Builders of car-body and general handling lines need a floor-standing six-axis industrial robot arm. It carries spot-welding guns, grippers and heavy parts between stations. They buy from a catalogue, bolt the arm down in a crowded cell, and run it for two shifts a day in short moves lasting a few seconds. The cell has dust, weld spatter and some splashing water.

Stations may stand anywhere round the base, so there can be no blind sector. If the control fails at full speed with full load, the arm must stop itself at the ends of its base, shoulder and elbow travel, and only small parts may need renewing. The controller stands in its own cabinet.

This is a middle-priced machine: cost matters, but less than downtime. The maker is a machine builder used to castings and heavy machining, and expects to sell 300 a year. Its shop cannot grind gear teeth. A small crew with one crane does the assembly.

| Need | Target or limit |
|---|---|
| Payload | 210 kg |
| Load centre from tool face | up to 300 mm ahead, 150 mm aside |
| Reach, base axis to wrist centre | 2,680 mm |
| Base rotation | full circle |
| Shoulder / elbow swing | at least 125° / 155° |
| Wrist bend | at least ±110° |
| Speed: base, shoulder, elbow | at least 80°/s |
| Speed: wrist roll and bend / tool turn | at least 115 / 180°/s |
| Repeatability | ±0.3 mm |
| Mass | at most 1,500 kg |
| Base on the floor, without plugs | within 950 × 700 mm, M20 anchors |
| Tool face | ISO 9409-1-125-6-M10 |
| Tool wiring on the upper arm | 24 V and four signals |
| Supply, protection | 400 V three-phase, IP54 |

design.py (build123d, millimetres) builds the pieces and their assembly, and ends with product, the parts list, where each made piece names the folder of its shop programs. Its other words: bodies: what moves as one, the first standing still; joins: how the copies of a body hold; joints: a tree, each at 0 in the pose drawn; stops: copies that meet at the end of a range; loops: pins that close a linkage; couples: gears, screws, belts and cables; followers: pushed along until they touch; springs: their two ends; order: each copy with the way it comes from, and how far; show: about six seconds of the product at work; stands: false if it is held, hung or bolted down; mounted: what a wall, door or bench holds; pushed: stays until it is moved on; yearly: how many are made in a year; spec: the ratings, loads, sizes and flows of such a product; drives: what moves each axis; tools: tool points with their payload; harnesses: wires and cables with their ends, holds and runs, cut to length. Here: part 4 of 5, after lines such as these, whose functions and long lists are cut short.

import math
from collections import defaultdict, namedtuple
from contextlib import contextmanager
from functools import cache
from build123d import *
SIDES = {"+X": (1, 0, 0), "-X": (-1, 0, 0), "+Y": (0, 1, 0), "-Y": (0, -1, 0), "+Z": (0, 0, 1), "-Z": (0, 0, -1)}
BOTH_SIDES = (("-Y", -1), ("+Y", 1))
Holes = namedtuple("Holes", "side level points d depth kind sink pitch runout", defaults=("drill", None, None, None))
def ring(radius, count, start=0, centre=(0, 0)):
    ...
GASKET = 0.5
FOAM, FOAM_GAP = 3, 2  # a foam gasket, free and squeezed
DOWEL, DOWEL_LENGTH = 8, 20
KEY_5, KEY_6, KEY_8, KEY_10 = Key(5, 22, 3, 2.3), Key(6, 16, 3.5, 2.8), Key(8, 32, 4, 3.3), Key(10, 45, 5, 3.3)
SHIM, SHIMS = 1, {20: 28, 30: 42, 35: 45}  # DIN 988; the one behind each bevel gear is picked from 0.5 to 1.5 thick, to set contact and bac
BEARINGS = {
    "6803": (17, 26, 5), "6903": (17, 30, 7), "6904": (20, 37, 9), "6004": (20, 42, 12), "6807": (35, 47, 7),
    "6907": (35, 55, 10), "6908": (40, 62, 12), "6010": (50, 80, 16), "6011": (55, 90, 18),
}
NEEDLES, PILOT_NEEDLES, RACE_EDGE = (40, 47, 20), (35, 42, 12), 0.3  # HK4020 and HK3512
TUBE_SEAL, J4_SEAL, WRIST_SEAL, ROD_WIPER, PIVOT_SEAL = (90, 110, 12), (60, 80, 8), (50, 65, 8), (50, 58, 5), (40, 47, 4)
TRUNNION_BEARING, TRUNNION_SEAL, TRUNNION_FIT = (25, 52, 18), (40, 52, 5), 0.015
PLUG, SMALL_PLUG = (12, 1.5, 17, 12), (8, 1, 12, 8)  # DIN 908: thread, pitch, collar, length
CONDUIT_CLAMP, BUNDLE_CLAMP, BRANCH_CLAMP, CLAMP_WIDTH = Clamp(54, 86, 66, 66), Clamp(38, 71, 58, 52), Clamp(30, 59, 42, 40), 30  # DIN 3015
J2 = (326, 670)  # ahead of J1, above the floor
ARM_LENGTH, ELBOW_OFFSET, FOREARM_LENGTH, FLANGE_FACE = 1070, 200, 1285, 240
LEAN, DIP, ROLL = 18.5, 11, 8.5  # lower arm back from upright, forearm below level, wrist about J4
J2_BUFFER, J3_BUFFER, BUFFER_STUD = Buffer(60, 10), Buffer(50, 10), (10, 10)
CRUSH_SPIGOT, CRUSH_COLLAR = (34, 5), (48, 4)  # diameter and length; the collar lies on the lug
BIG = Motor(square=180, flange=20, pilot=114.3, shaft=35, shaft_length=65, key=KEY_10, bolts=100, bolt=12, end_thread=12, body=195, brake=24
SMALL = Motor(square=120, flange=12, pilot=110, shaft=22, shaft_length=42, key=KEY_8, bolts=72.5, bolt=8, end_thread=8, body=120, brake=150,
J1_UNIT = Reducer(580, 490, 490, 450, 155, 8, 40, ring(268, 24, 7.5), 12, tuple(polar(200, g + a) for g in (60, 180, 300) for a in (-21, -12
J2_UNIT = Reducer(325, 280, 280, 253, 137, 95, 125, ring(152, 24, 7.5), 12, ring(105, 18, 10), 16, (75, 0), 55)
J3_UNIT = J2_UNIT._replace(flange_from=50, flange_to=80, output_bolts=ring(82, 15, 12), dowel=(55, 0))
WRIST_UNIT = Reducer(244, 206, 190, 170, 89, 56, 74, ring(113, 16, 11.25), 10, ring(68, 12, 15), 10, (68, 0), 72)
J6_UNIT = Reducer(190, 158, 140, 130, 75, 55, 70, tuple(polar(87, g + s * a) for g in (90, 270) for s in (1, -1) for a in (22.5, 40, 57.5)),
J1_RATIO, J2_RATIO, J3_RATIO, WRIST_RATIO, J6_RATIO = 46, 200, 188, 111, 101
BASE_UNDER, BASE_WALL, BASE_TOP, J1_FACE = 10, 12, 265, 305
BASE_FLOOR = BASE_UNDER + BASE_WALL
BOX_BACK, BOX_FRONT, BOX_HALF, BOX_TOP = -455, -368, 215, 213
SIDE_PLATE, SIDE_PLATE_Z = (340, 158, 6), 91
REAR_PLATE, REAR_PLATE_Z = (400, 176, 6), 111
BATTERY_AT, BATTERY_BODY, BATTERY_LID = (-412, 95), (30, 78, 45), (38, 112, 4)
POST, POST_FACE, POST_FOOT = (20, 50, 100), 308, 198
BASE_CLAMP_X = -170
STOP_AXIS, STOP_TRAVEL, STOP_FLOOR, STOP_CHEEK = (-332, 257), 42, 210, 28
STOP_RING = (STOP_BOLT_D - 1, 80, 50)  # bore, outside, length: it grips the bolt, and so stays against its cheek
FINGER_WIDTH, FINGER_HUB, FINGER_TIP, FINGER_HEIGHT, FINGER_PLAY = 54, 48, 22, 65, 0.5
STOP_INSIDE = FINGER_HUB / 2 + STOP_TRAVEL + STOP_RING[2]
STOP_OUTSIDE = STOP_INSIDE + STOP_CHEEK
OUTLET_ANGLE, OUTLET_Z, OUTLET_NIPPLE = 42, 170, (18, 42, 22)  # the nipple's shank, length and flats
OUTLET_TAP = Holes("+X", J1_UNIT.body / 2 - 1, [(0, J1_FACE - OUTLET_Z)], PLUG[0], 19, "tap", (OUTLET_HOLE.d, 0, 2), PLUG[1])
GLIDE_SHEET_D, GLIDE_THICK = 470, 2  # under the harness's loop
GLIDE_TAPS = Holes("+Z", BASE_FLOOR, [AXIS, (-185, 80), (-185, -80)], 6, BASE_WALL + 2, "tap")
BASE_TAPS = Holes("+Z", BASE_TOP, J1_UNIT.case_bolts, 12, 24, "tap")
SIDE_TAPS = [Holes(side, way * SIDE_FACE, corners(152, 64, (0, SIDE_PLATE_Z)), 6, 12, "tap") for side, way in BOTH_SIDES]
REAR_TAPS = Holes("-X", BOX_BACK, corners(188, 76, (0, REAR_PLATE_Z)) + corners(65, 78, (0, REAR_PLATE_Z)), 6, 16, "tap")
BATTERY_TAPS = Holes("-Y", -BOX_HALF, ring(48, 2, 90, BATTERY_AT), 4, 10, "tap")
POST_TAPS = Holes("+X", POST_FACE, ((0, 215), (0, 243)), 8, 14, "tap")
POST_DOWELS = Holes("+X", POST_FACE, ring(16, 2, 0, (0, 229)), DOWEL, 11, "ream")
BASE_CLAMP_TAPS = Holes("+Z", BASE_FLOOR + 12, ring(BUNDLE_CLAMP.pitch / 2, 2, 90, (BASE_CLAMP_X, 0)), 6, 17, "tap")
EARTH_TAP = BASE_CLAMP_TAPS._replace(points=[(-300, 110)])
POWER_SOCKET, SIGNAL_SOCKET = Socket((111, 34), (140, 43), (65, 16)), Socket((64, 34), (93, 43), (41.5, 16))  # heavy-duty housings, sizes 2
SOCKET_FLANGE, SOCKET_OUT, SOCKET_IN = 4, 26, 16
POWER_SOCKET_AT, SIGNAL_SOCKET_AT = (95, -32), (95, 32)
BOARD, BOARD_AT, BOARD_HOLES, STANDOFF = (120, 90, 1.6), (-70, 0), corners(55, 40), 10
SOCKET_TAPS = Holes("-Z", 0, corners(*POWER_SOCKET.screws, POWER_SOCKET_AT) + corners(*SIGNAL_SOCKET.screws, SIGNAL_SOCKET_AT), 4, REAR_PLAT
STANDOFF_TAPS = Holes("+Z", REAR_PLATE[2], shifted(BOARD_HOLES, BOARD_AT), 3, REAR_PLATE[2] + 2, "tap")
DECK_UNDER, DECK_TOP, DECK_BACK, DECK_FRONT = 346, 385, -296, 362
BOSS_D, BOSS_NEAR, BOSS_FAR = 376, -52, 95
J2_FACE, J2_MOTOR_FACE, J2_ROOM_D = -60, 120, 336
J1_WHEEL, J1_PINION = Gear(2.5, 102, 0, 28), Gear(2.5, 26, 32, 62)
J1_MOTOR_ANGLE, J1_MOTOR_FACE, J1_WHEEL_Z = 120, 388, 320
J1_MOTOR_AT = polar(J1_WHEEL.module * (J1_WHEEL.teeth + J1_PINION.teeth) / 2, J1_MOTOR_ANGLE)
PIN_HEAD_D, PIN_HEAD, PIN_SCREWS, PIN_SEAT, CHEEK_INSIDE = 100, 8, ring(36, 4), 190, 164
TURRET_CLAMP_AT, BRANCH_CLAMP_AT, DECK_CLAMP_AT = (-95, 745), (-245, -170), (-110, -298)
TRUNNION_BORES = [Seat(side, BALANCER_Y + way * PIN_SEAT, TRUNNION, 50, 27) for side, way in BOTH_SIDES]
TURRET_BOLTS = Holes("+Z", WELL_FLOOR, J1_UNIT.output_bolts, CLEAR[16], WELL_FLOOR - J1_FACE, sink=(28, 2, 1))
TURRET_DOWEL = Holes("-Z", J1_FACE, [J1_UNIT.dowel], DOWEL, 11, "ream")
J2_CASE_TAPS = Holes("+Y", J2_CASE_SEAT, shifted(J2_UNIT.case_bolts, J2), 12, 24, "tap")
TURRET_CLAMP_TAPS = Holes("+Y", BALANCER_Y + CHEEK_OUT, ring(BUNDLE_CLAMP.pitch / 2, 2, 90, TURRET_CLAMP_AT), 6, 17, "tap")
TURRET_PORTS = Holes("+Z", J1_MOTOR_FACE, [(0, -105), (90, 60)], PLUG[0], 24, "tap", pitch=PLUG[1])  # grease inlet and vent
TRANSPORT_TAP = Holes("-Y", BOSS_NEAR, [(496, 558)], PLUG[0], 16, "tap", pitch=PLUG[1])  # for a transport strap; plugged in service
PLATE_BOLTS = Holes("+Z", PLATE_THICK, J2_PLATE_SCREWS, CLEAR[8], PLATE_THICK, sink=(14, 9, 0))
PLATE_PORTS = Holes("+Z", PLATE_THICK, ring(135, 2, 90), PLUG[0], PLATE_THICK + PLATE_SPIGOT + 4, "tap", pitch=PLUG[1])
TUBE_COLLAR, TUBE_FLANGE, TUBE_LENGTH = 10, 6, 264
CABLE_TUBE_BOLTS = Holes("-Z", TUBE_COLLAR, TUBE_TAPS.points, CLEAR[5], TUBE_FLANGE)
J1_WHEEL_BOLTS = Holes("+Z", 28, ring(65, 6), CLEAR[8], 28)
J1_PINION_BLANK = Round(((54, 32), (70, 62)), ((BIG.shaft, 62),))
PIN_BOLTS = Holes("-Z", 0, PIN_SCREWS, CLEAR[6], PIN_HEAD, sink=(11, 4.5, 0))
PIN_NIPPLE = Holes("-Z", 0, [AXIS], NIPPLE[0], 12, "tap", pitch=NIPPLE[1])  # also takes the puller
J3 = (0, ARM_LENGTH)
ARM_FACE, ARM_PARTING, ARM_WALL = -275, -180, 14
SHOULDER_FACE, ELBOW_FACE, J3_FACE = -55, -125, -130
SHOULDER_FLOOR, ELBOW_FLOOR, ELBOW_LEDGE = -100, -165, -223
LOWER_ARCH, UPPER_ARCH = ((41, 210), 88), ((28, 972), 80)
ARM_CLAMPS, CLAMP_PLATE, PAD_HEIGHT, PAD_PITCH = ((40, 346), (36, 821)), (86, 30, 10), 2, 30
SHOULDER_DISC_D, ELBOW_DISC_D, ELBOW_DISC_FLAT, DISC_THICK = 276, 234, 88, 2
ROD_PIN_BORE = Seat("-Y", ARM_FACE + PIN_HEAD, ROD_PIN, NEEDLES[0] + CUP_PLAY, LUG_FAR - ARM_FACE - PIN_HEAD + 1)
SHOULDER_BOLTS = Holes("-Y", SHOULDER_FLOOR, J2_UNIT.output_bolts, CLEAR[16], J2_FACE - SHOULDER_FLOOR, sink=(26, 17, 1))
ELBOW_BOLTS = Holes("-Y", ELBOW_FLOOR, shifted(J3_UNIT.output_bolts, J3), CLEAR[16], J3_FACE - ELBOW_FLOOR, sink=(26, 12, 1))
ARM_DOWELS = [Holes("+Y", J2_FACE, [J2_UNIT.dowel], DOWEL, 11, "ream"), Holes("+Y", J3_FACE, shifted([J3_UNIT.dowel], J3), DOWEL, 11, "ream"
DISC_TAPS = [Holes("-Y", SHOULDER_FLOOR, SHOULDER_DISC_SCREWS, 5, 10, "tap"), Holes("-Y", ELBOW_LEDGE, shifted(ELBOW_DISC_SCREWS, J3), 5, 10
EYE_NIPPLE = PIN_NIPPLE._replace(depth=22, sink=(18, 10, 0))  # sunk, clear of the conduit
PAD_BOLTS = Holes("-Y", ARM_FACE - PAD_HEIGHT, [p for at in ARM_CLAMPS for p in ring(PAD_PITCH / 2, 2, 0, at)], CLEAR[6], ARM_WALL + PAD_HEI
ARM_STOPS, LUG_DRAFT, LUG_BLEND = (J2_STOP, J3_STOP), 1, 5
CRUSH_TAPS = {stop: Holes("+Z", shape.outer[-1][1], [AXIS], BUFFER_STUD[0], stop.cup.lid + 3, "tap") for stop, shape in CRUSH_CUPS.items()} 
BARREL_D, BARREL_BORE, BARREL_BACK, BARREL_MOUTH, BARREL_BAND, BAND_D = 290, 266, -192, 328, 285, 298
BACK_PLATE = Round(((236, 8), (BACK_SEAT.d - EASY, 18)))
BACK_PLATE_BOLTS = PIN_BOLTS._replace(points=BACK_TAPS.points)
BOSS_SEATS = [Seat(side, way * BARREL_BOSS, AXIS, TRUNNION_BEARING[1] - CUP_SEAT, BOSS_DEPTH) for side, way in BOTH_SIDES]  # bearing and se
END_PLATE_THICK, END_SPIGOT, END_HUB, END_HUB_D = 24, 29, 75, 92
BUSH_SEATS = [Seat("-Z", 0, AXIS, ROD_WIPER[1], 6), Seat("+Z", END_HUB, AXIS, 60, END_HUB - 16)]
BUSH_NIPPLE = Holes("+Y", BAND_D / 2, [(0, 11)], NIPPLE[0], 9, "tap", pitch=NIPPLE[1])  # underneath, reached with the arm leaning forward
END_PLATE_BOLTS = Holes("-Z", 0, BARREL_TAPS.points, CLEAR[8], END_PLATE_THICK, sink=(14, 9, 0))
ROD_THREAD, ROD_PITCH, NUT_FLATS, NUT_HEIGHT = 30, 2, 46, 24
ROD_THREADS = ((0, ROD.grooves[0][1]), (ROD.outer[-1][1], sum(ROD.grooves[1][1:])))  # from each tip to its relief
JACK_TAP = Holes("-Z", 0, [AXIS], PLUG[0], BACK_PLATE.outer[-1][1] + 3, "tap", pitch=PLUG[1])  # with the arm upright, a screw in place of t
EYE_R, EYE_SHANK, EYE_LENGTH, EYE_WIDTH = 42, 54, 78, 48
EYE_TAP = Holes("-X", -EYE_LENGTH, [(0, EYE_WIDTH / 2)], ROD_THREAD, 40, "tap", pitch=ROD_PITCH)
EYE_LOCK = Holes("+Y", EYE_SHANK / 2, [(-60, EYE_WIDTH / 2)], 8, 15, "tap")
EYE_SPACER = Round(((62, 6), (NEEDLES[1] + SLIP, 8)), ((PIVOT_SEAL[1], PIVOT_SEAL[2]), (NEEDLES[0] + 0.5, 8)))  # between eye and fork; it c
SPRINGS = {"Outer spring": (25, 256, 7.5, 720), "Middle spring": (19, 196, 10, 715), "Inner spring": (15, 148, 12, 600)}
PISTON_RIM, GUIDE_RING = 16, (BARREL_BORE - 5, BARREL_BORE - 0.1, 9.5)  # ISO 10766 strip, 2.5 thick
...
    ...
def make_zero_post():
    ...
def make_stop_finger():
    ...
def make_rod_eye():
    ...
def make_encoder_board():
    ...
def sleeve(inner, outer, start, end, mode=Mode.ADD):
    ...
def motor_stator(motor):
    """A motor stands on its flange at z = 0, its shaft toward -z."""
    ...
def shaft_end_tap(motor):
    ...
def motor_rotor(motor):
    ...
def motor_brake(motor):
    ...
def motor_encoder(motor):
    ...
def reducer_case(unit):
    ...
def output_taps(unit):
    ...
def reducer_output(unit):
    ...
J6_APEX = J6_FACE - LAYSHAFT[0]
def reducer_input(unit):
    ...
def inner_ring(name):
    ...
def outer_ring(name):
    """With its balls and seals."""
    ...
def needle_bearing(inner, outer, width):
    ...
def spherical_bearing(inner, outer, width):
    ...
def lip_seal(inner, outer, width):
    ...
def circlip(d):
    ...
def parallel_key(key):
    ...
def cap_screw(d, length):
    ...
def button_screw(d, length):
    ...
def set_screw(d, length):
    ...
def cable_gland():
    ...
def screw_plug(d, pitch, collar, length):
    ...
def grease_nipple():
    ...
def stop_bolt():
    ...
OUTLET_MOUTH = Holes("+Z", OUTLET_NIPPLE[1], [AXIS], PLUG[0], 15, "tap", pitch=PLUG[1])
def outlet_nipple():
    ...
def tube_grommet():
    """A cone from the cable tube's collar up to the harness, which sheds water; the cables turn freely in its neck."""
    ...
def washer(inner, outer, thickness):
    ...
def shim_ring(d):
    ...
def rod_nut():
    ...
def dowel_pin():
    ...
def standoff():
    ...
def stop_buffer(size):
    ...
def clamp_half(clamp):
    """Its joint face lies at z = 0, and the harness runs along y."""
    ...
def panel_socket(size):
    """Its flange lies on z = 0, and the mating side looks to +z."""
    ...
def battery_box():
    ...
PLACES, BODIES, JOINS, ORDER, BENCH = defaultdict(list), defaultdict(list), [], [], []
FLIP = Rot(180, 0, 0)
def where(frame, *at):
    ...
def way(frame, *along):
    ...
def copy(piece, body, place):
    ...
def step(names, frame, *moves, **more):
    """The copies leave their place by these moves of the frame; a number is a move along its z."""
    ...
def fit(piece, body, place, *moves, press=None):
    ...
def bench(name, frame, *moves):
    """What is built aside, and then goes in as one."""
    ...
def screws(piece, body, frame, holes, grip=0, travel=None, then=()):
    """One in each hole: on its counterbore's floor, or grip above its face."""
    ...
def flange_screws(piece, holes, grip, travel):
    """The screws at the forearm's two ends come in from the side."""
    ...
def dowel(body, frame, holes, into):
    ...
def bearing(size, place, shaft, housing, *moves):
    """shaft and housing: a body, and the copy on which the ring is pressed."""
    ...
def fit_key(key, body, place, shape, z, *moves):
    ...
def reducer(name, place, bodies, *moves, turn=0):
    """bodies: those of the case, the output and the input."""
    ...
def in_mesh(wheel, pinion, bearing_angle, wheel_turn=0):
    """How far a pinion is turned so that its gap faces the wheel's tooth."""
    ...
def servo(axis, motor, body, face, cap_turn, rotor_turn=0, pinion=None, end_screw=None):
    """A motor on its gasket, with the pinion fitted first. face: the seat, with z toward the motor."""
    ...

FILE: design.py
def harness_clamp(clamp, body, foot, screw, *then, straight=False):
    """Two halves on a face; gives the hold for the harness. straight: the screws have a way of their own."""
    piece = {CONDUIT_CLAMP: "Conduit", BUNDLE_CLAMP: "Bundle", BRANCH_CLAMP: "Branch"}[clamp] + " clamp half"
    middle = foot * Pos(0, 0, clamp.height / 2)
    step([copy(piece, body, middle * FLIP)], middle, 10, *then)
    top = fit(piece, body, middle, 10, *then)
    screws(screw, body, middle, Holes("+Z", clamp.height / 2 - 8, ring(clamp.pitch / 2, 2), 6, 0), **{"travel": 230} if straight else {"then": then})
    return {"by": top, "at": where(middle), "along": way(middle, 0, 1, 0)}


def fit_shim(gear, body, apex):
    fit(f"Shim {MITRE_HUBS[gear][0]}", body, apex * Pos(0, 0, gear.end), -35)


def fit_mitre(piece, gear, body, apex, *keys):
    """A bevel gear on its shim, under washer and end screw. keys: the place, shape and level of each, as for fit_key."""
    thread, length = (6, 16) if gear == SMALL_MITRE else (10, 25)
    face = apex * Pos(0, 0, gear.start) * FLIP
    fit_shim(gear, body, apex)
    for seat in keys:
        fit_key(KEY_6, body, *seat)
    fit(piece, body, apex, -30)
    fit(f"Washer M{thread}", body, face, 10)
    fit(f"Screw M{thread}x{length}", body, face * Pos(0, 0, WASHERS[thread][2]), length + 10)


def cross_shaft(body, axis, housing):
    """A shaft of the J6 train with its bearings and its bevel gear; axis: from the cones' apex toward the spur gear."""
    place = axis * Pos(0, 0, CROSS_START)
    shaft = fit("Cross shaft", body, place, 100)
    bearing("6904", axis * Pos(0, 0, SMALL_BACK), (body, shaft), housing, -40)
    bearing("6904", place * Pos(0, 0, CROSS_SHAFT.outer[2][1]), (body, shaft), housing, 40)
    fit_key(KEY_6, body, place, CROSS_SHAFT, CROSS_KEY, 40)
    fit_mitre("Small bevel gear", SMALL_MITRE, body, axis)
    return shaft


WASHERS = {6: (6.6, 22, 2), 8: (9, 28, 3), 10: (11, 34, 3), 12: (13.5, 44, 4)}  # ISO 7094
LOCK_WASHER, EARTH_LUG = (6.1, 11.8, 1.6), 1  # DIN 127 B, on the ring lug of the earth wire
HOLDS = {}

# Screws that carry the links are class 12.9, and all go in with thread locker. Keyed gears are a transition fit against a shoulder.
# Plugs and the bare joint faces of grease rooms are closed with liquid sealant, which is not drawn
# The clamps on base, turret and elbow are listed with their links; they stay slack until the harness is drawn through
# ---- base and J1
fit("Base", "base", WORLD)
fit("Glide sheet", "base", Pos(0, 0, BASE_FLOOR), 300)
screws("Button screw M6x16", "base", WORLD, GLIDE_TAPS, GLIDE_THICK, 300)
STOP_PLACE = spot("-Y", 0, STOP_AXIS)
fit("Stop finger", "stop finger", spot("+X", STOP_AXIS[0] - FINGER_WIDTH / 2, (0, STOP_AXIS[1])), (0, 120, 0))

for side, sign in BOTH_SIDES:
    step([copy("Ring buffer", "base", spot(side, sign * (STOP_INSIDE - STOP_RING[2]), STOP_AXIS))], WORLD, 120)
    JOINS.append([BODIES["base"][-1], "Stop bolt-1", "press"])
fit("Stop bolt", "base", STOP_PLACE * Pos(0, 0, STOP_OUTSIDE), 340)
fit("Stop nut", "base", spot("+Y", STOP_OUTSIDE, STOP_AXIS), 45)
HOLDS["base"] = harness_clamp(BUNDLE_CLAMP, "base", spot("+Z", BASE_CLAMP_TAPS.level, (BASE_CLAMP_X, 0), 90), "Screw M6x65")
J1_PLACE = spot("-Z", J1_FACE)
with bench("J1 reducer", WORLD, 150):
    reducer("J1", J1_PLACE, ("base", "turret", "J1 input"))
    fit("Tube seal", "base", J1_PLACE * Pos(0, 0, J1_UNIT.length) * FLIP, -20, press="J1 reducer case-1")
screws("Screw M12x40", "base", WORLD, BASE_TAPS, 19)
OUTLET_PLACE = Rot(0, 0, OUTLET_ANGLE) * spot("+X", OUTLET_TAP.level, (0, OUTLET_Z))
fit("Outlet nipple", "base", OUTLET_PLACE, 60)
fit("J1 gear", "J1 input", Pos(0, 0, J1_WHEEL_Z), 30)
screws("Screw M8x40", "J1 input", Pos(0, 0, J1_WHEEL_Z), J1_WHEEL_BOLTS)
dowel("turret", WORLD, TURRET_DOWEL._replace(side="+Z"), "J1 reducer output-1")
fit("Turret", "turret", WORLD, 100)
screws("Screw M16x55", "turret", WORLD, TURRET_BOLTS)
TUBE_PLACE = spot("-Z", J1_MOTOR_FACE + TUBE_FLANGE + TUBE_COLLAR)
fit("Cable tube", "turret", TUBE_PLACE, -249, (0, 150, 0))
screws("Screw M5x16", "turret", TUBE_PLACE, CABLE_TUBE_BOLTS)
JOINS.append([fit("Tube grommet", "turret", Pos(0, 0, J1_MOTOR_FACE + TUBE_FLANGE), 20, (0, -150, 0)), "Cable tube-1", "glue"])  # bedded in sealant
servo(1, BIG, "turret", spot("+Z", J1_MOTOR_FACE, J1_MOTOR_AT, J1_MOTOR_ANGLE), -90, in_mesh(J1_WHEEL, J1_PINION, J1_MOTOR_ANGLE) - J1_MOTOR_ANGLE, J1_PINION_BLANK, "Screw M12x40")
dowel("base", WORLD, POST_DOWELS, "Base-1")
fit("Zero post", "base", Pos(POST_FACE, 0, POST_FOOT), (80, 0, 0))
screws("Screw M8x30", "base", WORLD, POST_TAPS, POST[0])
HOLDS["turret"] = harness_clamp(BUNDLE_CLAMP, "turret", spot("+Y", TURRET_CLAMP_TAPS.level, TURRET_CLAMP_AT, 90), "Screw M6x65")

# ---- J2 and the lower arm
J2_PLACE = spot("+Y", J2_FACE, J2)
step([copy("J2 reducer case", "turret", J2_PLACE), copy("J2 reducer output", "lower arm", ARM * spot("+Y", J2_FACE)), copy("J2 reducer input", "J2 rotor", J2_PLACE)], J2_PLACE, 180)
screws("Screw M12x50", "turret", WORLD, J2_CASE_TAPS, J2_UNIT.flange_to - J2_UNIT.flange_from)
PLATE_PLACE = spot("+Y", BOSS_FAR, J2)
fit("Motor plate", "turret", PLATE_PLACE, 60)
screws("Screw M8x30", "turret", PLATE_PLACE, PLATE_BOLTS)
servo(2, BIG, "turret", spot("+Y", J2_MOTOR_FACE, J2), 180)
dowel("lower arm", ARM, ARM_DOWELS[0]._replace(side="-Y"), "J2 reducer output-1")
with bench("lower arm", ARM, (0, -70, 0), (0, 0, 500)):
    fit("Lower arm", "lower arm", ARM)
    for stop, cup, buffer in zip(ARM_STOPS, ("Shoulder crush cup", "Elbow crush cup"), ("Stop buffer", "Elbow buffer")):
        for mouth in crush_places(stop):
            foot = ARM * mouth * Pos(0, 0, -CRUSH_SPIGOT[1])
            JOINS.append([fit(cup, "lower arm", foot, 20), "Lower arm-1", "glue"])  # retaining compound keeps the spigot in, and the collar takes the load
            screws(buffer, "lower arm", foot, CRUSH_TAPS[stop], travel=20)
screws("Screw M16x50", "lower arm", ARM, SHOULDER_BOLTS)
fit("Shoulder disc", "lower arm", ARM * spot("-Y", SHOULDER_FLOOR), 200)
screws("Disc screw M5x10", "lower arm", ARM, DISC_TAPS[0], DISC_THICK)
CLAMP_WAYS = [((0, z - arch[0][1] + 20, 0), (0, 0, -120)) for (_, z), arch in zip(ARM_CLAMPS, (LOWER_ARCH, UPPER_ARCH))]  # each through the arch next to it
for at, moves in zip(ARM_CLAMPS, CLAMP_WAYS):
    fit("Clamp plate", "lower arm", ARM * spot("+Y", ARM_FACE + ARM_WALL, at), *moves)
screws("Screw M6x16", "lower arm", ARM, PAD_BOLTS)
HOLDS["branch"] = harness_clamp(BRANCH_CLAMP, "turret", spot("+Z", DECK_TOP, BRANCH_CLAMP_AT), "Screw M6x45", 400)
HOLDS["deck"] = harness_clamp(CONDUIT_CLAMP, "turret", spot("+Z", DECK_TOP, DECK_CLAMP_AT, 90), "Screw M6x70", 400)

# ---- balancer, closed in a press
ROD_PLACE, END_PLACE = BALANCER * spot("+X", ROD_X), BALANCER * spot("-X", BARREL_MOUTH + END_PLATE_THICK)
EYE_PLACE = BALANCER * spot("-Y", EYE_WIDTH / 2, (TO_PIN.length, 0))
with bench("balancer", BALANCER, (-130, 0, 0), (0, 0, 400)):
    fit("Balancer barrel", "balancer", BALANCER)
    BACK_PLACE = BALANCER * spot("+X", BARREL_BACK - BACK_PLATE.outer[0][1])
    fit("Balancer back plate", "balancer", BACK_PLACE, -30)
    screws("Screw M6x16", "balancer", BACK_PLACE, BACK_PLATE_BOLTS)
    for seat in BOSS_SEATS:
        mouth = BALANCER * spot(seat.side, seat.level)
        fit("Trunnion bearing", "balancer", mouth * Pos(0, 0, -seat.depth), 30, press="Balancer barrel-1")
        fit("Trunnion seal", "balancer", mouth * Pos(0, 0, -TRUNNION_SEAL[2]), 30, press="Balancer barrel-1")
    with bench("rod", ROD_PLACE, 560):
        fit("Balancer rod", "rod", ROD_PLACE)
        fit("Spring plate", "rod", BALANCER * spot("+X", PISTON_X), -70)
        fit("Rod nut", "rod", BALANCER * spot("-X", PISTON_X + PISTON.inner[0][1]), 60)
        step([copy("Guide ring", "rod", BALANCER * spot("+X", PISTON_X + PISTON.grooves[0][1]))], BALANCER, in_place="wound")  # cut from the roll, and laid round its groove
    for spring, (back, _) in SPRING_ENDS.items():
        fit(spring, "balancer", BALANCER * spot("+X", back), 560)
    with bench("end plate", END_PLACE, -200):
        fit("Balancer end plate", "balancer", END_PLACE)
        fit("Rod bush", "balancer", END_PLACE * Pos(0, 0, END_HUB - BUSH_SEATS[1].depth), 80, press="Balancer end plate-1")
        fit("Rod wiper", "balancer", END_PLACE * Pos(0, 0, BUSH_SEATS[0].depth) * FLIP, 20, press="Balancer end plate-1")
    screws("Screw M8x30", "balancer", END_PLACE, END_PLATE_BOLTS)
    screws("Grease nipple", "balancer", END_PLACE, BUSH_NIPPLE, travel=20)
    fit("Rod eye", "rod", EYE_PLACE, (50, 0, 0))
    screws("Set screw", "rod", EYE_PLACE, EYE_LOCK, travel=20)
    for face in (EYE_PLACE, EYE_PLACE * Pos(0, 0, EYE_WIDTH) * FLIP):
        spacer = face * Pos(0, 0, -EYE_SPACER.outer[0][1])
        fit("Needle bearing", "rod", spacer * Pos(0, 0, EYE_SPACER.outer[1][1]), -30, press="Rod eye-1")
        fit("Eye spacer", "rod", spacer, -20, press="Rod eye-1")
        fit("Pivot seal", "rod", spacer * Pos(0, 0, PIVOT_SEAL[2]) * FLIP, 20, press=BODIES["rod"][-1])
for piece, body, frame, seat in [("Trunnion pin", "turret", WORLD, seat) for seat in TRUNNION_BORES] + [("Eye pin", "lower arm", ARM, ROD_PIN_BORE)]:
    head = frame * spot(seat.side, seat.level, seat.centre) * Pos(0, 0, PIN_HEAD) * FLIP
    fit(piece, body, head, -160)
    screws("Screw M6x16", body, head, PIN_BOLTS)
    screws("Grease nipple", body, head, EYE_NIPPLE if piece == "Eye pin" else PIN_NIPPLE, travel=30)

# ---- forearm with its three shafts, elbow housing and J3
J6_TURN = 180 / SMALL_MITRE.teeth
with bench("elbow", FORE, (0, 90, 0), (0, 0, 400)):
    fit("Elbow housing", "forearm", FORE)
    for seat in PILOT_SEATS.values():
        fit("Pinion bearing", "forearm", FORE * spot(seat.side, seat.level + PILOT_NEEDLES[2], seat.centre), 130, press="Elbow housing-1")
    J3_PLACE = FORE * spot("+Y", J3_FACE, ELBOW_AXIS)
    step([copy("J3 reducer case", "forearm", J3_PLACE), copy("J3 reducer output", "lower arm", ARM * spot("+Y", J3_FACE, J3)), copy("J3 reducer input", "J3 rotor", J3_PLACE)], J3_PLACE, -160)
    screws("Screw M12x50", "forearm", FORE, J3_CASE_TAPS, J3_UNIT.flange_to - J3_UNIT.flange_from)
    dowel("lower arm", ARM, ARM_DOWELS[1]._replace(side="-Y"), "J3 reducer output-1")
    dowel("forearm", FORE, ROOT_DOWEL, "Elbow housing-1")
    with bench("forearm", FORE, (180, 0, 0)):
        fit("Forearm", "forearm", FORE)
        around = ("forearm", "Forearm-1")
        for axis, shape, size, key in ((4, J4_SHAFT, "6011", KEY_6), (5, J5_SHAFT, "6807", KEY_6), (6, J6_SHAFT, "6903", KEY_5)):
            body, tail = f"J{axis} shaft", FORE * spot("+X", WHEEL_X[axis] - SHAFT_TAIL, turn=ROLL + J6_TURN * (axis == 6))
            shaft = fit(body, body, tail, -800)
            bearing(size, tail * Pos(0, 0, shape.outer[0][1] - BEARINGS[size][2]), (body, shaft), around, -70)
            if axis == 4:
                fit("Bearing retainer", "forearm", FORE * spot("-X", FOREARM_NOSE), 60)
                screws("Screw M5x12", "forearm", FORE, RETAINER_TAPS, RETAINER[2], 60)
                fit("J4 seal", "forearm", FORE * spot("+X", J4_SEAL_SEAT.level - J4_SEAL[2]), 120, press="Forearm-1")
                fit_key(key, body, tail, shape, J4_KEY_AT, 60)
            fit_key(key, body, tail, shape, WHEEL_KEY_AT[axis])
            fit(f"J{axis} gear", body, tail * Pos(0, 0, SHAFT_TAIL), -50)
            fit(f"Circlip {JOURNAL[axis]}", body, tail * Pos(0, 0, SHAFT_TAIL) * FLIP, 10)
            around = (body, shaft)
    flange_screws("Painted screw M12x40", ROOT_BOLTS, -ROOT_BOLTS.sink[1], 140)
screws("Screw M16x50", "lower arm", ARM, ELBOW_BOLTS)
fit("Elbow disc", "lower arm", ARM * spot("-Y", ELBOW_LEDGE, J3), 80)
screws("Disc screw M5x10", "lower arm", ARM, DISC_TAPS[1], DISC_THICK)
servo(3, BIG, "forearm", FORE * spot("+Y", J3_MOTOR_FACE, ELBOW_AXIS), -90)
for axis, cap_turn, end_screw in ((4, 0, "Screw M8x100"), (5, 0, "Screw M8x100"), (6, 24, "Screw M8x25")):
    turn_of_pinion = in_mesh(*WRIST_TRAINS[axis], ROLL + J6_TURN * (axis == 6))
    servo(axis, SMALL, "forearm", FORE * spot("-X", HOUSING_BACK, MOTOR_AT[axis]), cap_turn, -turn_of_pinion, PINION_BLANKS[axis], end_screw)
HOLDS["elbow"] = harness_clamp(CONDUIT_CLAMP, "forearm", FORE * spot("+Y", ELBOW_CLAMP_TAPS.level, ELBOW_CLAMP_AT, 90), "Screw M6x70")

# ---- the wrist, which goes on as one unit with the J4 reducer
with bench("wrist", FORE, (220, 0, 0)):
    fit("Wrist body", "wrist", WRIST)
    CROSS_AXIS, LAY_AXIS = WRIST * spot("-Y", 0), WRIST * spot("-Y", 0, LAYSHAFT)
    with bench("trunnion", CROSS_AXIS, 60):
        fit("Trunnion sleeve", "wrist", CROSS_AXIS * Pos(0, 0, SMALL_BACK))
        cross_shaft("cross shaft", CROSS_AXIS, ("wrist", "Trunnion sleeve-1"))
    screws("Screw M5x16", "wrist", CROSS_AXIS * Pos(0, 0, SMALL_BACK), SLEEVE_BOLTS)
    CARTRIDGE_PLACE, STUB_PLACE = WRIST * spot("+X", WRIST_BACK + 1), WRIST * spot("+X", J5_STUB_X)
    APEX, INNER_PLACE = WRIST * spot("-X", 0), WRIST * spot("+X", J6_STUB_X, turn=J6_TURN)
    # Both stub shafts are built up with their bearings and bevel gears, and pass through the throat as one.
    with bench("cartridge", CARTRIDGE_PLACE, -280):
        fit("Bearing cartridge", "wrist", CARTRIDGE_PLACE)
        fit("J5 stub shaft", "J5 shaft", STUB_PLACE, -250)
        for size, z, move in (("6908", 0, -190), ("6907", CARTRIDGE.inner[1][1], 50)):
            bearing(size, CARTRIDGE_PLACE * Pos(0, 0, z), ("J5 shaft", "J5 stub shaft-1"), ("wrist", "Bearing cartridge-1"), move)
        fit("Circlip 40", "J5 shaft", CARTRIDGE_PLACE * FLIP, 180)
        fit("Circlip 35", "J5 shaft", CARTRIDGE_PLACE * Pos(0, 0, CARTRIDGE_LENGTH), 30)
        fit_shim(NOSE_MITRE, "J5 shaft", APEX)
        fit_key(KEY_6, "J5 shaft", STUB_PLACE, J5_STUB, J5_STUB_KEY)
        fit("J5 bevel pinion", "J5 shaft", APEX, -30)
        fit("Shim 30", "J5 shaft", APEX * Pos(0, 0, NOSE_MITRE.start - SHIM), -40)
        with bench("J6 stub", INNER_PLACE, -430):
            fit("J6 stub shaft", "J6 shaft", INNER_PLACE)
            bearing("6803", INNER_PLACE * Pos(0, 0, J6_STEADY_AT), ("J6 shaft", "J6 stub shaft-1"), ("J5 shaft", "J5 stub shaft-1"), -60)
            fit("Circlip 17", "J6 shaft", INNER_PLACE * Pos(0, 0, J6_STEADY_AT) * FLIP, 55)
        bearing("6004", APEX * Pos(0, 0, SMALL_BACK), ("J6 shaft", "J6 stub shaft-1"), ("J5 shaft", "J5 bevel pinion-1"), -40)
        fit_mitre("Small bevel gear", SMALL_MITRE, "J6 shaft", APEX * Rot(0, 0, -J6_TURN))
    screws("Screw M5x16", "wrist", CARTRIDGE_PLACE, CARTRIDGE_BOLTS)
    fit("Tilt housing", "tilt", WRIST, (250, 0, 0))
    dowel("wrist", WRIST, WRIST_DOWELS[1], "Wrist body-1")
    J5_PLACE, TILT_AXIS = WRIST * spot("+Y", J5_FACE), WRIST * spot("+Y", 0, turn=180 / LARGE_MITRE.teeth)
    with bench("J5 reducer", J5_PLACE, 120):
        TILT_PLACE = TILT_AXIS * Pos(0, 0, TILT_SHAFT_Y)
        fit("Tilt shaft", "J5 input", TILT_PLACE)
        fit_mitre("Large bevel gear", LARGE_MITRE, "J5 input", TILT_AXIS, *[(TILT_PLACE, TILT_SHAFT, z) for z in TILT_KEYS])
        reducer("Wrist", J5_PLACE, ("tilt", "wrist", "J5 input"), 110, turn=180 / LARGE_MITRE.teeth)
        fit("Circlip 55", "J5 input", J5_PLACE * Pos(0, 0, WRIST_UNIT.length), 10)
    CARRIER_GRIP, CASE_GRIP = WRIST_UNIT.length - 14, WRIST_UNIT.flange_to - WRIST_UNIT.flange_from
    screws("Screw M10x90", "wrist", WRIST, J5_OUTPUT_TAPS, CARRIER_GRIP)
    dowel("tilt", WRIST, TILT_DOWEL, "Tilt housing-1")
    with bench("gear case", CROSS_AXIS, 100):
        fit("Gear case", "tilt", WRIST)
        cross_shaft("layshaft", LAY_AXIS, ("tilt", "Gear case-1"))
        fit("Wrist seal", "tilt", CROSS_AXIS * Pos(0, 0, -CASE_SEATS[2].level), 60, press="Gear case-1")
    screws("Screw M8x25", "tilt", WRIST, CASE_BOLTS)
    screws("Screw M5x12", "tilt", WRIST, FIXTURE_TAPS, travel=60)
    bearing("6010", CROSS_AXIS * Pos(0, 0, -CASE_SEATS[1].level), ("wrist", "Trunnion sleeve-1"), ("tilt", "Gear case-1"), 60)
    TILT_COVER_PLACE = J5_PLACE * Pos(0, 0, WRIST_UNIT.flange_to)
    fit("Tilt cover", "tilt", TILT_COVER_PLACE, 40)
    screws("Screw M10x40", "tilt", WRIST, J5_CASE_TAPS, CASE_GRIP + TILT_COVER.outer[0][1])
    for piece, body, axis in (("Cross gear", "cross shaft", CROSS_AXIS), ("Lay gear", "layshaft", LAY_AXIS)):
        fit(piece, body, axis * Pos(0, 0, -CASE_FLOOR), 40)
        fit("Circlip 20", body, axis * Pos(0, 0, CROSS_WHEEL.end - CASE_FLOOR), 10)
    COVER_PLACE = WRIST * spot("-Y", CASE_RIM - GASKET)
    fit("Cover gasket", "tilt", WRIST * spot("-Y", CASE_RIM), 20)
    fit("Wrist cover", "tilt", COVER_PLACE, 20)
    screws("Screw M5x12", "tilt", COVER_PLACE, COVER_BOLTS)
    J6_PLACE = WRIST * spot("-X", J6_FACE)
    with bench("J6 reducer", J6_PLACE, -60):
        reducer("J6", J6_PLACE, ("tilt", "flange", "J6 input"), turn=J6_TURN)
        fit_mitre("Small bevel gear", SMALL_MITRE, "J6 input", J6_PLACE * Rot(0, 0, J6_TURN) * Pos(0, 0, J6_APEX) * FLIP)
    screws("Screw M8x25", "tilt", WRIST, J6_CASE_TAPS, J6_UNIT.flange_to - J6_UNIT.flange_from)
    FLANGE_PLACE = WRIST * spot("+X", FLANGE_FACE - FLANGE_THICK)
    dowel("flange", FLANGE_PLACE, FLANGE_DOWEL._replace(side="+Z"), "J6 reducer output-1")
    fit("Tool flange", "flange", FLANGE_PLACE, 30)
    screws("Screw M8x30", "flange", FLANGE_PLACE, FLANGE_BOLTS)
    dowel("wrist", WRIST, WRIST_DOWELS[0], "Wrist body-1")
    J4_PLACE = WRIST * spot("-X", WRIST_BACK)
    step([copy("Wrist reducer case", "forearm", FORE * spot("-X", J4_FACE)), copy("Wrist reducer output", "wrist", J4_PLACE), copy("Wrist reducer input", "J4 shaft", J4_PLACE)], J4_PLACE, 220)
    screws("Screw M10x90", "wrist", WRIST, J4_OUTPUT_TAPS, CARRIER_GRIP)
flange_screws("Screw M10x35", COLLAR_TAPS, CASE_GRIP, 45)

# ---- the harness goes in after its gland; then the clamps in the lower arm, earth screw, sockets, board, covers and plugs
GLAND_PLACE = FORE * spot(GLAND_TAP.side, GLAND_TAP.level, GLAND_TAP.points[0])
HOLDS["gland"] = {"by": fit("Cable gland", "forearm", GLAND_PLACE, 30), "at": where(GLAND_PLACE, 0, 0, GLAND_HEIGHT / 2), "along": way(GLAND_PLACE)}
for name, at, moves in zip(("arm foot", "arm top"), ARM_CLAMPS, CLAMP_WAYS):
    hold = harness_clamp(CONDUIT_CLAMP, "lower arm", ARM * spot("+Y", ARM_FACE + ARM_WALL + CLAMP_PLATE[2], at), "Screw M6x65", *moves, straight=True)
    HOLDS[name] = {**hold, "after": hold["by"]}
fit("Earth lock washer", "base", spot("+Z", EARTH_TAP.level + EARTH_LUG, EARTH_TAP.points[0]), 40, (-200, 0, 0))
screws("Earth screw", "base", WORLD, EARTH_TAP, EARTH_LUG + LOCK_WASHER[2], 40, [(-200, 0, 0)])
SERVICE_PLACE = FORE * spot("+X", HOUSING_SKIN + FOAM_GAP, SERVICE_AT)
fit("Service gasket", "forearm", SERVICE_PLACE * Pos(0, 0, -FOAM_GAP), 30)
fit("Service plate", "forearm", SERVICE_PLACE, 30)
screws("Screw M8x20", "forearm", FORE, SERVICE_TAPS, FOAM_GAP + SERVICE_PLATE[2])
fit("Signal socket", "forearm", SERVICE_PLACE * Pos(0, 0, SERVICE_PLATE[2]), 30)
screws("Screw M4x10", "forearm", SERVICE_PLACE, SERVICE_SOCKET_TAPS._replace(side="+Z"), SERVICE_PLATE[2] + SOCKET_FLANGE)
REAR_PLACE = spot("+X", BOX_BACK - FOAM_GAP - REAR_PLATE[2], (0, REAR_PLATE_Z))
BOARD_PLACE = REAR_PLACE * Pos(*BOARD_AT, REAR_PLATE[2] + STANDOFF)
fit("Connector gasket", "base", spot("-X", BOX_BACK, (0, REAR_PLATE_Z)), 30)

with bench("connector plate", REAR_PLACE, -60):
    fit("Connector plate", "base", REAR_PLACE)
    fit("Power socket", "base", REAR_PLACE * spot("-Z", 0, POWER_SOCKET_AT), 30)
    fit("Signal socket", "base", REAR_PLACE * spot("-Z", 0, SIGNAL_SOCKET_AT), 30)
    screws("Screw M4x10", "base", REAR_PLACE, SOCKET_TAPS, SOCKET_FLANGE)
    screws("Standoff", "base", REAR_PLACE, STANDOFF_TAPS, travel=15)
    fit("Encoder board", "base", BOARD_PLACE, 20)
    screws("Screw M3x8", "base", BOARD_PLACE, Holes("+Z", BOARD[2], BOARD_HOLES, 3, 0))
screws("Button screw M6x16", "base", WORLD, REAR_TAPS, FOAM_GAP + REAR_PLATE[2])
BATTERY_PLACE = spot("-Y", -BOX_HALF, BATTERY_AT)
fit("Battery box", "base", BATTERY_PLACE, 60)
screws("Screw M4x10", "base", WORLD, BATTERY_TAPS, BATTERY_LID[2])
for holes in SIDE_TAPS:
    face = spot(holes.side, holes.level, (0, SIDE_PLATE_Z))
    fit("Side gasket", "base", face, 30)
    fit("Side plate", "base", face * Pos(0, 0, FOAM_GAP), 30)
    screws("Button screw M6x16", "base", WORLD, holes, FOAM_GAP + SIDE_PLATE[2])
for body, frame, *ports in (
    ("base", OUTLET_PLACE, OUTLET_MOUTH),
    ("turret", WORLD, TURRET_PORTS, TRANSPORT_TAP),
    ("turret", PLATE_PLACE, PLATE_PORTS),
    ("balancer", BACK_PLACE, JACK_TAP),
    ("forearm", FORE, *HOUSING_PORTS, J3_PORTS, *COLLAR_PORTS),
    ("wrist", WRIST, *WRIST_PORTS),
    ("tilt", WRIST, TILT_PORTS),
    ("tilt", TILT_COVER_PLACE, TILT_COVER_PORT),
    ("tilt", COVER_PLACE, COVER_PORTS),
):
    for holes in ports:
        for at in holes.points:
            screws("Grease plug" if holes.d == PLUG[0] else "Small grease plug", body, frame, holes._replace(points=[at]), travel=20)


def spring_room(name):
    (wire, outer, *_), (back, front) = SPRINGS[name], SPRING_ENDS[name]
    with BuildPart() as coil:
        sleeve(outer - 2 * wire, outer, 0, front - back)
    return coil.part


def make_outer_spring():
    return spring_room("Outer spring")


def make_middle_spring():
    return spring_room("Middle spring")


def make_inner_spring():
    return spring_room("Inner spring")


def placed(name, piece):
    return [place * piece for place in PLACES[name]]


if __name__ == "__main__":
    assembly = Compound(children=[
        *placed("Base", make_base()),  # Base
        *placed("J1 gear", make_j1_gear()),  # J1 gear
        *placed("Turret", make_turret()),  # Turret
        *placed("Cable tube", make_cable_tube()),  # Cable tube
        *placed("Glide sheet", make_glide_sheet()),  # Glide sheet
        *placed("Stop finger", make_stop_finger()),  # Stop finger
        *placed("Main motor gasket", make_main_motor_gasket()),  # Main motor gasket
        *placed("J1 pinion", make_j1_pinion()),  # J1 pinion
        *placed("Zero post", make_zero_post()),  # Zero post
        *placed("Motor plate", make_motor_plate()),  # Motor plate
        *placed("Lower arm", make_lower_arm()),  # Lower arm
        *placed("Shoulder crush cup", make_shoulder_crush_cup()),  # Shoulder crush cup
        *placed("Elbow crush cup", make_elbow_crush_cup()),  # Elbow crush cup
        *placed("Shoulder disc", make_shoulder_disc()),  # Shoulder disc
        *placed("Clamp plate", make_clamp_plate()),  # Clamp plate
        *placed("Balancer barrel", make_balancer_barrel()),  # Balancer barrel
        *placed("Balancer back plate", make_balancer_back_plate()),  # Balancer back plate
        *placed("Balancer rod", make_balancer_rod()),  # Balancer rod
        *placed("Spring plate", make_spring_plate()),  # Spring plate
        *placed("Outer spring", make_outer_spring()),  # Outer spring
        *placed("Middle spring", make_middle_spring()),  # Middle spring
        *placed("Inner spring", make_inner_spring()),  # Inner spring
        *placed("Balancer end plate", make_balancer_end_plate()),  # Balancer end plate
        *placed("Rod bush", make_rod_bush()),  # Rod bush
        *placed("Rod eye", make_rod_eye()),  # Rod eye
        *placed("Eye spacer", make_eye_spacer()),  # Eye spacer
        *placed("Trunnion pin", make_trunnion_pin()),  # Trunnion pin
        *placed("Eye pin", make_eye_pin()),  # Eye pin
        *placed("Elbow housing", make_elbow_housing()),  # Elbow housing
        *placed("Forearm", make_forearm()),  # Forearm
        *placed("J4 shaft", make_j4_shaft()),  # J4 shaft
        *placed("Bearing retainer", make_bearing_retainer()),  # Bearing retainer
        *placed("J4 gear", make_j4_gear()),  # J4 gear
        *placed("J5 shaft", make_j5_shaft()),  # J5 shaft
        *placed("J5 gear", make_j5_gear()),  # J5 gear
        *placed("J6 shaft", make_j6_shaft()),  # J6 shaft
        *placed("J6 gear", make_j6_gear()),  # J6 gear
        *placed("Elbow disc", make_elbow_disc()),  # Elbow disc
        *placed("Wrist motor gasket", make_wrist_motor_gasket()),  # Wrist motor gasket
        *placed("J4 pinion", make_j4_pinion()),  # J4 pinion
        *placed("J5 pinion", make_j5_pinion()),  # J5 pinion
        *placed("J6 pinion", make_j6_pinion()),  # J6 pinion
        *placed("Wrist body", make_wrist_body()),  # Wrist body
        *placed("Bearing cartridge", make_bearing_cartridge()),  # Bearing cartridge
        *placed("J5 stub shaft", make_j5_stub_shaft()),  # J5 stub shaft
        *placed("J5 bevel pinion", make_j5_bevel_pinion()),  # J5 bevel pinion
        *placed("Large bevel gear", make_large_bevel_gear()),  # Large bevel gear
        *placed("J6 stub shaft", make_j6_stub_shaft()),  # J6 stub shaft
        *placed("Small bevel gear", make_small_bevel_gear()),  # Small bevel gear
        *placed("Trunnion sleeve", make_trunnion_sleeve()),  # Trunnion sleeve
        *placed("Cross shaft", make_cross_shaft()),  # Cross shaft
        *placed("Tilt housing", make_tilt_housing()),  # Tilt housing
        *placed("Tilt shaft", make_tilt_shaft()),  # Tilt shaft
        *placed("Tilt cover", make_tilt_cover()),  # Tilt cover
        *placed("Gear case", make_gear_case()),  # Gear case
        *placed("Cross gear", make_cross_gear()),  # Cross gear
        *placed("Lay gear", make_lay_gear()),  # Lay gear
        *placed("Cover gasket", make_cover_gasket()),  # Cover gasket
        *placed("Wrist cover", make_wrist_cover()),  # Wrist cover
        *placed("Tool flange", make_tool_flange()),  # Tool flange
        *placed("Service gasket", make_service_gasket()),  # Service gasket
        *placed("Service plate", make_service_plate()),  # Service plate
        *placed("Connector gasket", make_connector_gasket()),  # Connector gasket
        *placed("Connector plate", make_connector_plate()),  # Connector plate
        *placed("Encoder board", make_encoder_board()),  # Encoder board
        *placed("Side gasket", make_side_gasket()),  # Side gasket
        *placed("Side plate", make_side_plate()),  # Side plate
        *placed("Bundle clamp half", clamp_half(BUNDLE_CLAMP)),  # Bundle clamp half
        *placed("J1 reducer case", reducer_case(J1_UNIT)),  # J1 reducer case
        *placed("J1 reducer output", reducer_output(J1_UNIT)),  # J1 reducer output
        *placed("J1 reducer input", reducer_input(J1_UNIT)),  # J1 reducer input
        *placed("Tube seal", lip_seal(*TUBE_SEAL)),  # Tube seal
        *placed("Tube grommet", tube_grommet()),  # Tube grommet
        *placed("Stop bolt", stop_bolt()),  # Stop bolt
        *placed("Stop nut", rod_nut()),  # Stop nut
        *placed("Ring buffer", washer(*STOP_RING)),  # Ring buffer
        *placed("Outlet nipple", outlet_nipple()),  # Outlet nipple
        *placed("Dowel", dowel_pin()),  # Dowel
        *placed("Main motor stator", motor_stator(BIG)),  # Main motor stator
        *placed("Main motor rotor", motor_rotor(BIG)),  # Main motor rotor
        *placed("Main motor brake", motor_brake(BIG)),  # Main motor brake
        *placed("Main motor encoder", motor_encoder(BIG)),  # Main motor encoder
        *placed("Washer M12", washer(*WASHERS[12])),  # Washer M12
        *placed("J2 reducer case", reducer_case(J2_UNIT)),  # J2 reducer case
        *placed("J2 reducer output", reducer_output(J2_UNIT)),  # J2 reducer output
        *placed("J2 reducer input", reducer_input(J2_UNIT)),  # J2 reducer input
        *placed("Stop buffer", stop_buffer(J2_BUFFER)),  # Stop buffer
        *placed("Elbow buffer", stop_buffer(J3_BUFFER)),  # Elbow buffer
        *placed("Conduit clamp half", clamp_half(CONDUIT_CLAMP)),  # Conduit clamp half
        *placed("Branch clamp half", clamp_half(BRANCH_CLAMP)),  # Branch clamp half
        *placed("Trunnion bearing", spherical_bearing(*TRUNNION_BEARING)),  # Trunnion bearing
        *placed("Trunnion seal", lip_seal(*TRUNNION_SEAL)),  # Trunnion seal
        *placed("Needle bearing", needle_bearing(*NEEDLES)),  # Needle bearing
        *placed("Pinion bearing", needle_bearing(*PILOT_NEEDLES)),  # Pinion bearing
        *placed("Pivot seal", lip_seal(*PIVOT_SEAL)),  # Pivot seal
        *placed("J4 seal", lip_seal(*J4_SEAL)),  # J4 seal
        *placed("Grease nipple", grease_nipple()),  # Grease nipple
        *placed("Rod nut", rod_nut()),  # Rod nut
        *placed("Guide ring", washer(*GUIDE_RING)),  # Guide ring
        *placed("Rod wiper", lip_seal(*ROD_WIPER)),  # Rod wiper
        *placed("J3 reducer case", reducer_case(J3_UNIT)),  # J3 reducer case
        *placed("J3 reducer output", reducer_output(J3_UNIT)),  # J3 reducer output
        *placed("J3 reducer input", reducer_input(J3_UNIT)),  # J3 reducer input
        *placed("Bearing 6011 inner ring", inner_ring("6011")),  # Bearing 6011 inner ring
        *placed("Bearing 6011 outer ring", outer_ring("6011")),  # Bearing 6011 outer ring
        *placed("Key 6x16", parallel_key(KEY_6)),  # Key 6x16
        *placed("Circlip 55", circlip(55)),  # Circlip 55
        *placed("Bearing 6807 inner ring", inner_ring("6807")),  # Bearing 6807 inner ring
        *placed("Bearing 6807 outer ring", outer_ring("6807")),  # Bearing 6807 outer ring
        *placed("Circlip 35", circlip(35)),  # Circlip 35
        *placed("Bearing 6903 inner ring", inner_ring("6903")),  # Bearing 6903 inner ring
        *placed("Bearing 6903 outer ring", outer_ring("6903")),  # Bearing 6903 outer ring
        *placed("Key 5x22", parallel_key(KEY_5)),  # Key 5x22
        *placed("Circlip 17", circlip(17)),  # Circlip 17
        *placed("Wrist motor stator", motor_stator(SMALL)),  # Wrist motor stator
        *placed("Wrist motor rotor", motor_rotor(SMALL)),  # Wrist motor rotor
        *placed("Wrist motor brake", motor_brake(SMALL)),  # Wrist motor brake
        *placed("Wrist motor encoder", motor_encoder(SMALL)),  # Wrist motor encoder
        *placed("Washer M8", washer(*WASHERS[8])),  # Washer M8
        *placed("Washer M6", washer(*WASHERS[6])),  # Washer M6
        *placed("Washer M10", washer(*WASHERS[10])),  # Washer M10
        *placed("Bearing 6908 inner ring", inner_ring("6908")),  # Bearing 6908 inner ring
        *placed("Bearing 6908 outer ring", outer_ring("6908")),  # Bearing 6908 outer ring
        *placed("Bearing 6907 inner ring", inner_ring("6907")),  # Bearing 6907 inner ring
        *placed("Bearing 6907 outer ring", outer_ring("6907")),  # Bearing 6907 outer ring
        *placed("Circlip 40", circlip(40)),  # Circlip 40
        *placed("Bearing 6803 inner ring", inner_ring("6803")),  # Bearing 6803 inner ring
        *placed("Bearing 6803 outer ring", outer_ring("6803")),  # Bearing 6803 outer ring
        *placed("Bearing 6004 inner ring", inner_ring("6004")),  # Bearing 6004 inner ring
        *placed("Bearing 6004 outer ring", outer_ring("6004")),  # Bearing 6004 outer ring
        *placed("Circlip 20", circlip(20)),  # Circlip 20
        *placed("Shim 20", shim_ring(20)),  # Shim 20
        *placed("Shim 30", shim_ring(30)),  # Shim 30
        *placed("Shim 35", shim_ring(35)),  # Shim 35
        *placed("Bearing 6904 inner ring", inner_ring("6904")),  # Bearing 6904 inner ring
        *placed("Bearing 6904 outer ring", outer_ring("6904")),  # Bearing 6904 outer ring
        *placed("Wrist reducer case", reducer_case(WRIST_UNIT)),  # Wrist reducer case
        *placed("Wrist reducer output", reducer_output(WRIST_UNIT)),  # Wrist reducer output
        *placed("Wrist reducer input", reducer_input(WRIST_UNIT)),  # Wrist reducer input
        *placed("Wrist seal", lip_seal(*WRIST_SEAL)),  # Wrist seal
        *placed("Bearing 6010 inner ring", inner_ring("6010")),  # Bearing 6010 inner ring
        *placed("Bearing 6010 outer ring", outer_ring("6010")),  # Bearing 6010 outer ring
        *placed("J6 reducer case", reducer_case(J6_UNIT)),  # J6 reducer case
        *placed("J6 reducer output", reducer_output(J6_UNIT)),  # J6 reducer output
        *placed("J6 reducer input", reducer_input(J6_UNIT)),  # J6 reducer input
        *placed("Cable gland", cable_gland()),  # Cable gland
        *placed("Earth lock washer", washer(*LOCK_WASHER)),  # Earth lock washer
        *placed("Signal socket", panel_socket(SIGNAL_SOCKET)),  # Signal socket
        *placed("Power socket", panel_socket(POWER_SOCKET)),  # Power socket
        *placed("Standoff", standoff()),  # Standoff
        *placed("Battery box", battery_box()),  # Battery box
        *placed("Grease plug", screw_plug(*PLUG)),  # Grease plug
        *placed("Small grease plug", screw_plug(*SMALL_PLUG)),  # Small grease plug
        *placed("Screw M6x65", cap_screw(6, 65)),  # Screw M6x65
        *placed("Screw M12x40", cap_screw(12, 40)),  # Screw M12x40
        *placed("Screw M8x40", cap_screw(8, 40)),  # Screw M8x40
        *placed("Screw M16x55", cap_screw(16, 55)),  # Screw M16x55
        *placed("Screw M5x16", cap_screw(5, 16)),  # Screw M5x16
        *placed("Screw M12x35", cap_screw(12, 35)),  # Screw M12x35
        *placed("Screw M8x30", cap_screw(8, 30)),  # Screw M8x30
        *placed("Screw M12x50", cap_screw(12, 50)),  # Screw M12x50
        *placed("Screw M16x50", cap_screw(16, 50)),  # Screw M16x50
        *placed("Disc screw M5x10", button_screw(5, 10)),  # Disc screw M5x10
        *placed("Screw M6x16", cap_screw(6, 16)),  # Screw M6x16
        *placed("Screw M6x45", cap_screw(6, 45)),  # Screw M6x45
        *placed("Screw M6x70", cap_screw(6, 70)),  # Screw M6x70
        *placed("Set screw", set_screw(8, 12)),  # Set screw
        *placed("Screw M10x40", cap_screw(10, 40)),  # Screw M10x40
        *placed("Screw M5x12", cap_screw(5, 12)),  # Screw M5x12
        *placed("Painted screw M12x40", cap_screw(12, 40)),  # Painted screw M12x40
        *placed("Screw M8x100", cap_screw(8, 100)),  # Screw M8x100
        *placed("Screw M8x25", cap_screw(8, 25)),  # Screw M8x25
        *placed("Screw M10x90", cap_screw(10, 90)),  # Screw M10x90
        *placed("Screw M10x35", cap_screw(10, 35)),  # Screw M10x35
        *placed("Screw M10x25", cap_screw(10, 25)),  # Screw M10x25
        *placed("Earth screw", cap_screw(6, 16)),  # Earth screw
        *placed("Screw M8x20", cap_screw(8, 20)),  # Screw M8x20
        *placed("Screw M4x10", cap_screw(4, 10)),  # Screw M4x10
        *placed("Screw M3x8", cap_screw(3, 8)),  # Screw M3x8
        *placed("Button screw M6x16", button_screw(6, 16)),  # Button screw M6x16
    ])

# ================================================================ the product
YELLOW, BLACK = "#f7c512 paint", "#1c1c1e paint"
IRON, CAST_ALU, ALU, MILD, C45, ALLOY, GEAR_STEEL = "ductile iron", "aluminium A356", "aluminium 6061-T6", "mild steel S235", "steel C45", "alloy steel 42CrMo4", "case-hardening steel 16MnCr5"
ACETAL = "acetal (POM)"
MADE = [
    (IRON, BLACK, ["Base"]),
    (IRON, YELLOW, ["Turret", "Motor plate", "Lower arm", "Balancer barrel", "Balancer end plate", "Elbow housing", "Forearm", "Wrist body", "Tilt housing"]),
    (CAST_ALU, YELLOW, ["Gear case"]),
    (ALU, YELLOW, ["Wrist cover"]),
    (C45, YELLOW, ["Tilt cover", "Balancer back plate"]),
    (MILD, BLACK, ["Side plate", "Connector plate", "Zero post"]),
    (MILD, YELLOW, ["Shoulder disc", "Elbow disc", "Service plate"]),
    (MILD, "zinc steel", ["Clamp plate", "Bearing retainer"]),
    (MILD, "blackened steel", ["Shoulder crush cup", "Elbow crush cup"]),
    (C45, "steel", ["Spring plate", "Bearing cartridge"]),
    (C45, "blackened steel", ["Cable tube"]),
    (ALLOY, "blackened steel", ["Tool flange", "Rod eye", "Stop finger"]),
    (ALLOY, "chrome", ["Balancer rod"]),
    (ALLOY, "steel", ["J4 shaft", "J5 shaft", "J6 shaft", "J5 stub shaft", "J6 stub shaft", "Cross shaft", "Tilt shaft", "Trunnion sleeve"]),
    (GEAR_STEEL, YELLOW, ["Trunnion pin", "Eye pin"]),
    (GEAR_STEEL, "steel", [f"J{axis} {kind}" for axis in (1, 4, 5, 6) for kind in ("gear", "pinion")] + ["Cross gear", "Lay gear", "Small bevel gear", "Large bevel gear", "J5 bevel pinion"]),
    ("phosphor bronze", "bronze", ["Rod bush", "Eye spacer"]),
    ("spring steel", "blackened steel", list(SPRINGS)),
    ("card", "grey card", ["Main motor gasket", "Wrist motor gasket", "Cover gasket"]),  # aramid gasket paper
    ("foam", "black rubber", ["Side gasket", "Connector gasket", "Service gasket"]),  # closed-cell EPDM
    (ACETAL, "white plastic", ["Glide sheet"]),
    ("FR4", "green", ["Encoder board"]),
]
PIECES = {name: {"folder": name.lower().replace(" ", "_"), "material": material, "finish": finish} for material, finish, names in MADE for name in names}


def tapped(holes, turn=0):
    inward = Vector(SIDES[holes.side]).rotate(Axis.Z, turn) * -holes.depth
    mouths = [point(holes.side, holes.level, at).rotate(Axis.Z, turn) for at in holes.points]
    return [{"male": False, "d": holes.d, "pitch": pitch_of(holes), "from": list(p), "to": list(p + inward)} for p in mouths]


def stud(d, pitch, length, plain=0):
    return [{"male": True, "d": d, "pitch": pitch, "from": [0, 0, -plain], "to": [0, 0, -length]}]


def bought(name, sold_as, material, finish, grams, **more):
    PIECES[name] = {"bought": sold_as, "material": material, "finish": finish, "grams": grams, **more}


for name in PLACES:
    kind, _, size = name.rpartition(" ")
    if kind.lower().endswith("screw"):
        PIECES[name] = {"bought": f"{'ISO7380' if kind in ('Button screw', 'Disc screw') else 'ISO4762'} {size}", "finish": YELLOW if kind in ("Painted screw", "Disc screw") else "blackened steel"}
PIECES["Earth screw"] = {"bought": "ISO4762 M6x16", "finish": "zinc steel"}
PIECES["Set screw"] = {"bought": "ISO4026 M8x12", "finish": "blackened steel"}
PIECES["Cable gland"] = {"bought": "GLAND M16", "finish": "black plastic"}
PIECES["Dowel"] = {"bought": f"ISO2338 {DOWEL}x{DOWEL_LENGTH}"}
for kind, motor, sold_as, grams in (
    ("Main motor", BIG, "AC servo motor 400 V 6 kW, 38 N m, 17 A, 1500 rpm rated and 3000 at most, 180 flange, with PTC thermal protector, 24 V brake of 55 N m and absolute encoder", (16800, 7600, 4500, 800)),
    ("Wrist motor", SMALL, "AC servo motor 400 V 3 kW, 9.6 N m, 9 A, 3000 rpm rated and 5000 at most, 120 flange, with PTC thermal protector, 24 V brake and absolute encoder", (5400, 2200, 1300, 500)),
):
    for part, mass in zip(("stator", "rotor", "brake", "encoder"), grams):
        bought(f"{kind} {part}", sold_as, "steel", "steel" if part == "rotor" else "#303034 paint", mass)
    PIECES[f"{kind} rotor"]["threads"] = tapped(shaft_end_tap(motor))
for kind, unit, sold_as, grams in (
    ("J1", J1_UNIT, f"hollow cycloidal reducer, size 500C, {J1_RATIO}:1, 4900 N m, with main bearings and seals", (62000, 82000, 9000)),
    ("J2", J2_UNIT, f"cycloidal reducer, size 500N, {J2_RATIO}:1, 4900 N m, with main bearings and seals", (15000, 40000, 2300)),
    ("J3", J3_UNIT, f"cycloidal reducer, size 500N, {J3_RATIO}:1, 4900 N m, with main bearings and seals", (15000, 40000, 2300)),
    ("Wrist", WRIST_UNIT, f"hollow-shaft cycloidal reducer, size 140, {WRIST_RATIO}:1, 1400 N m, with main bearings and seals", (6800, 10500, 1200)),
    ("J6", J6_UNIT, f"cycloidal reducer, size 80N, {J6_RATIO}:1, 784 N m, with main bearings and seals", (3000, 5900, 400)),
):
    for part, mass in zip(("case", "output", "input"), grams):
        bought(f"{kind} reducer {part}", sold_as, "steel", "steel" if part != "case" else BLACK if unit is J1_UNIT else YELLOW, mass)
    if unit is not WRIST_UNIT:
        PIECES[f"{kind} reducer output"]["threads"] = tapped(output_taps(unit))
PIECES["Rod eye"]["threads"] = tapped(EYE_TAP)
PIECES["Balancer rod"]["threads"] = [{"male": True, "d": ROD_THREAD, "pitch": ROD_PITCH, "from": [0, 0, a], "to": [0, 0, b]} for a, b in ROD_THREADS]
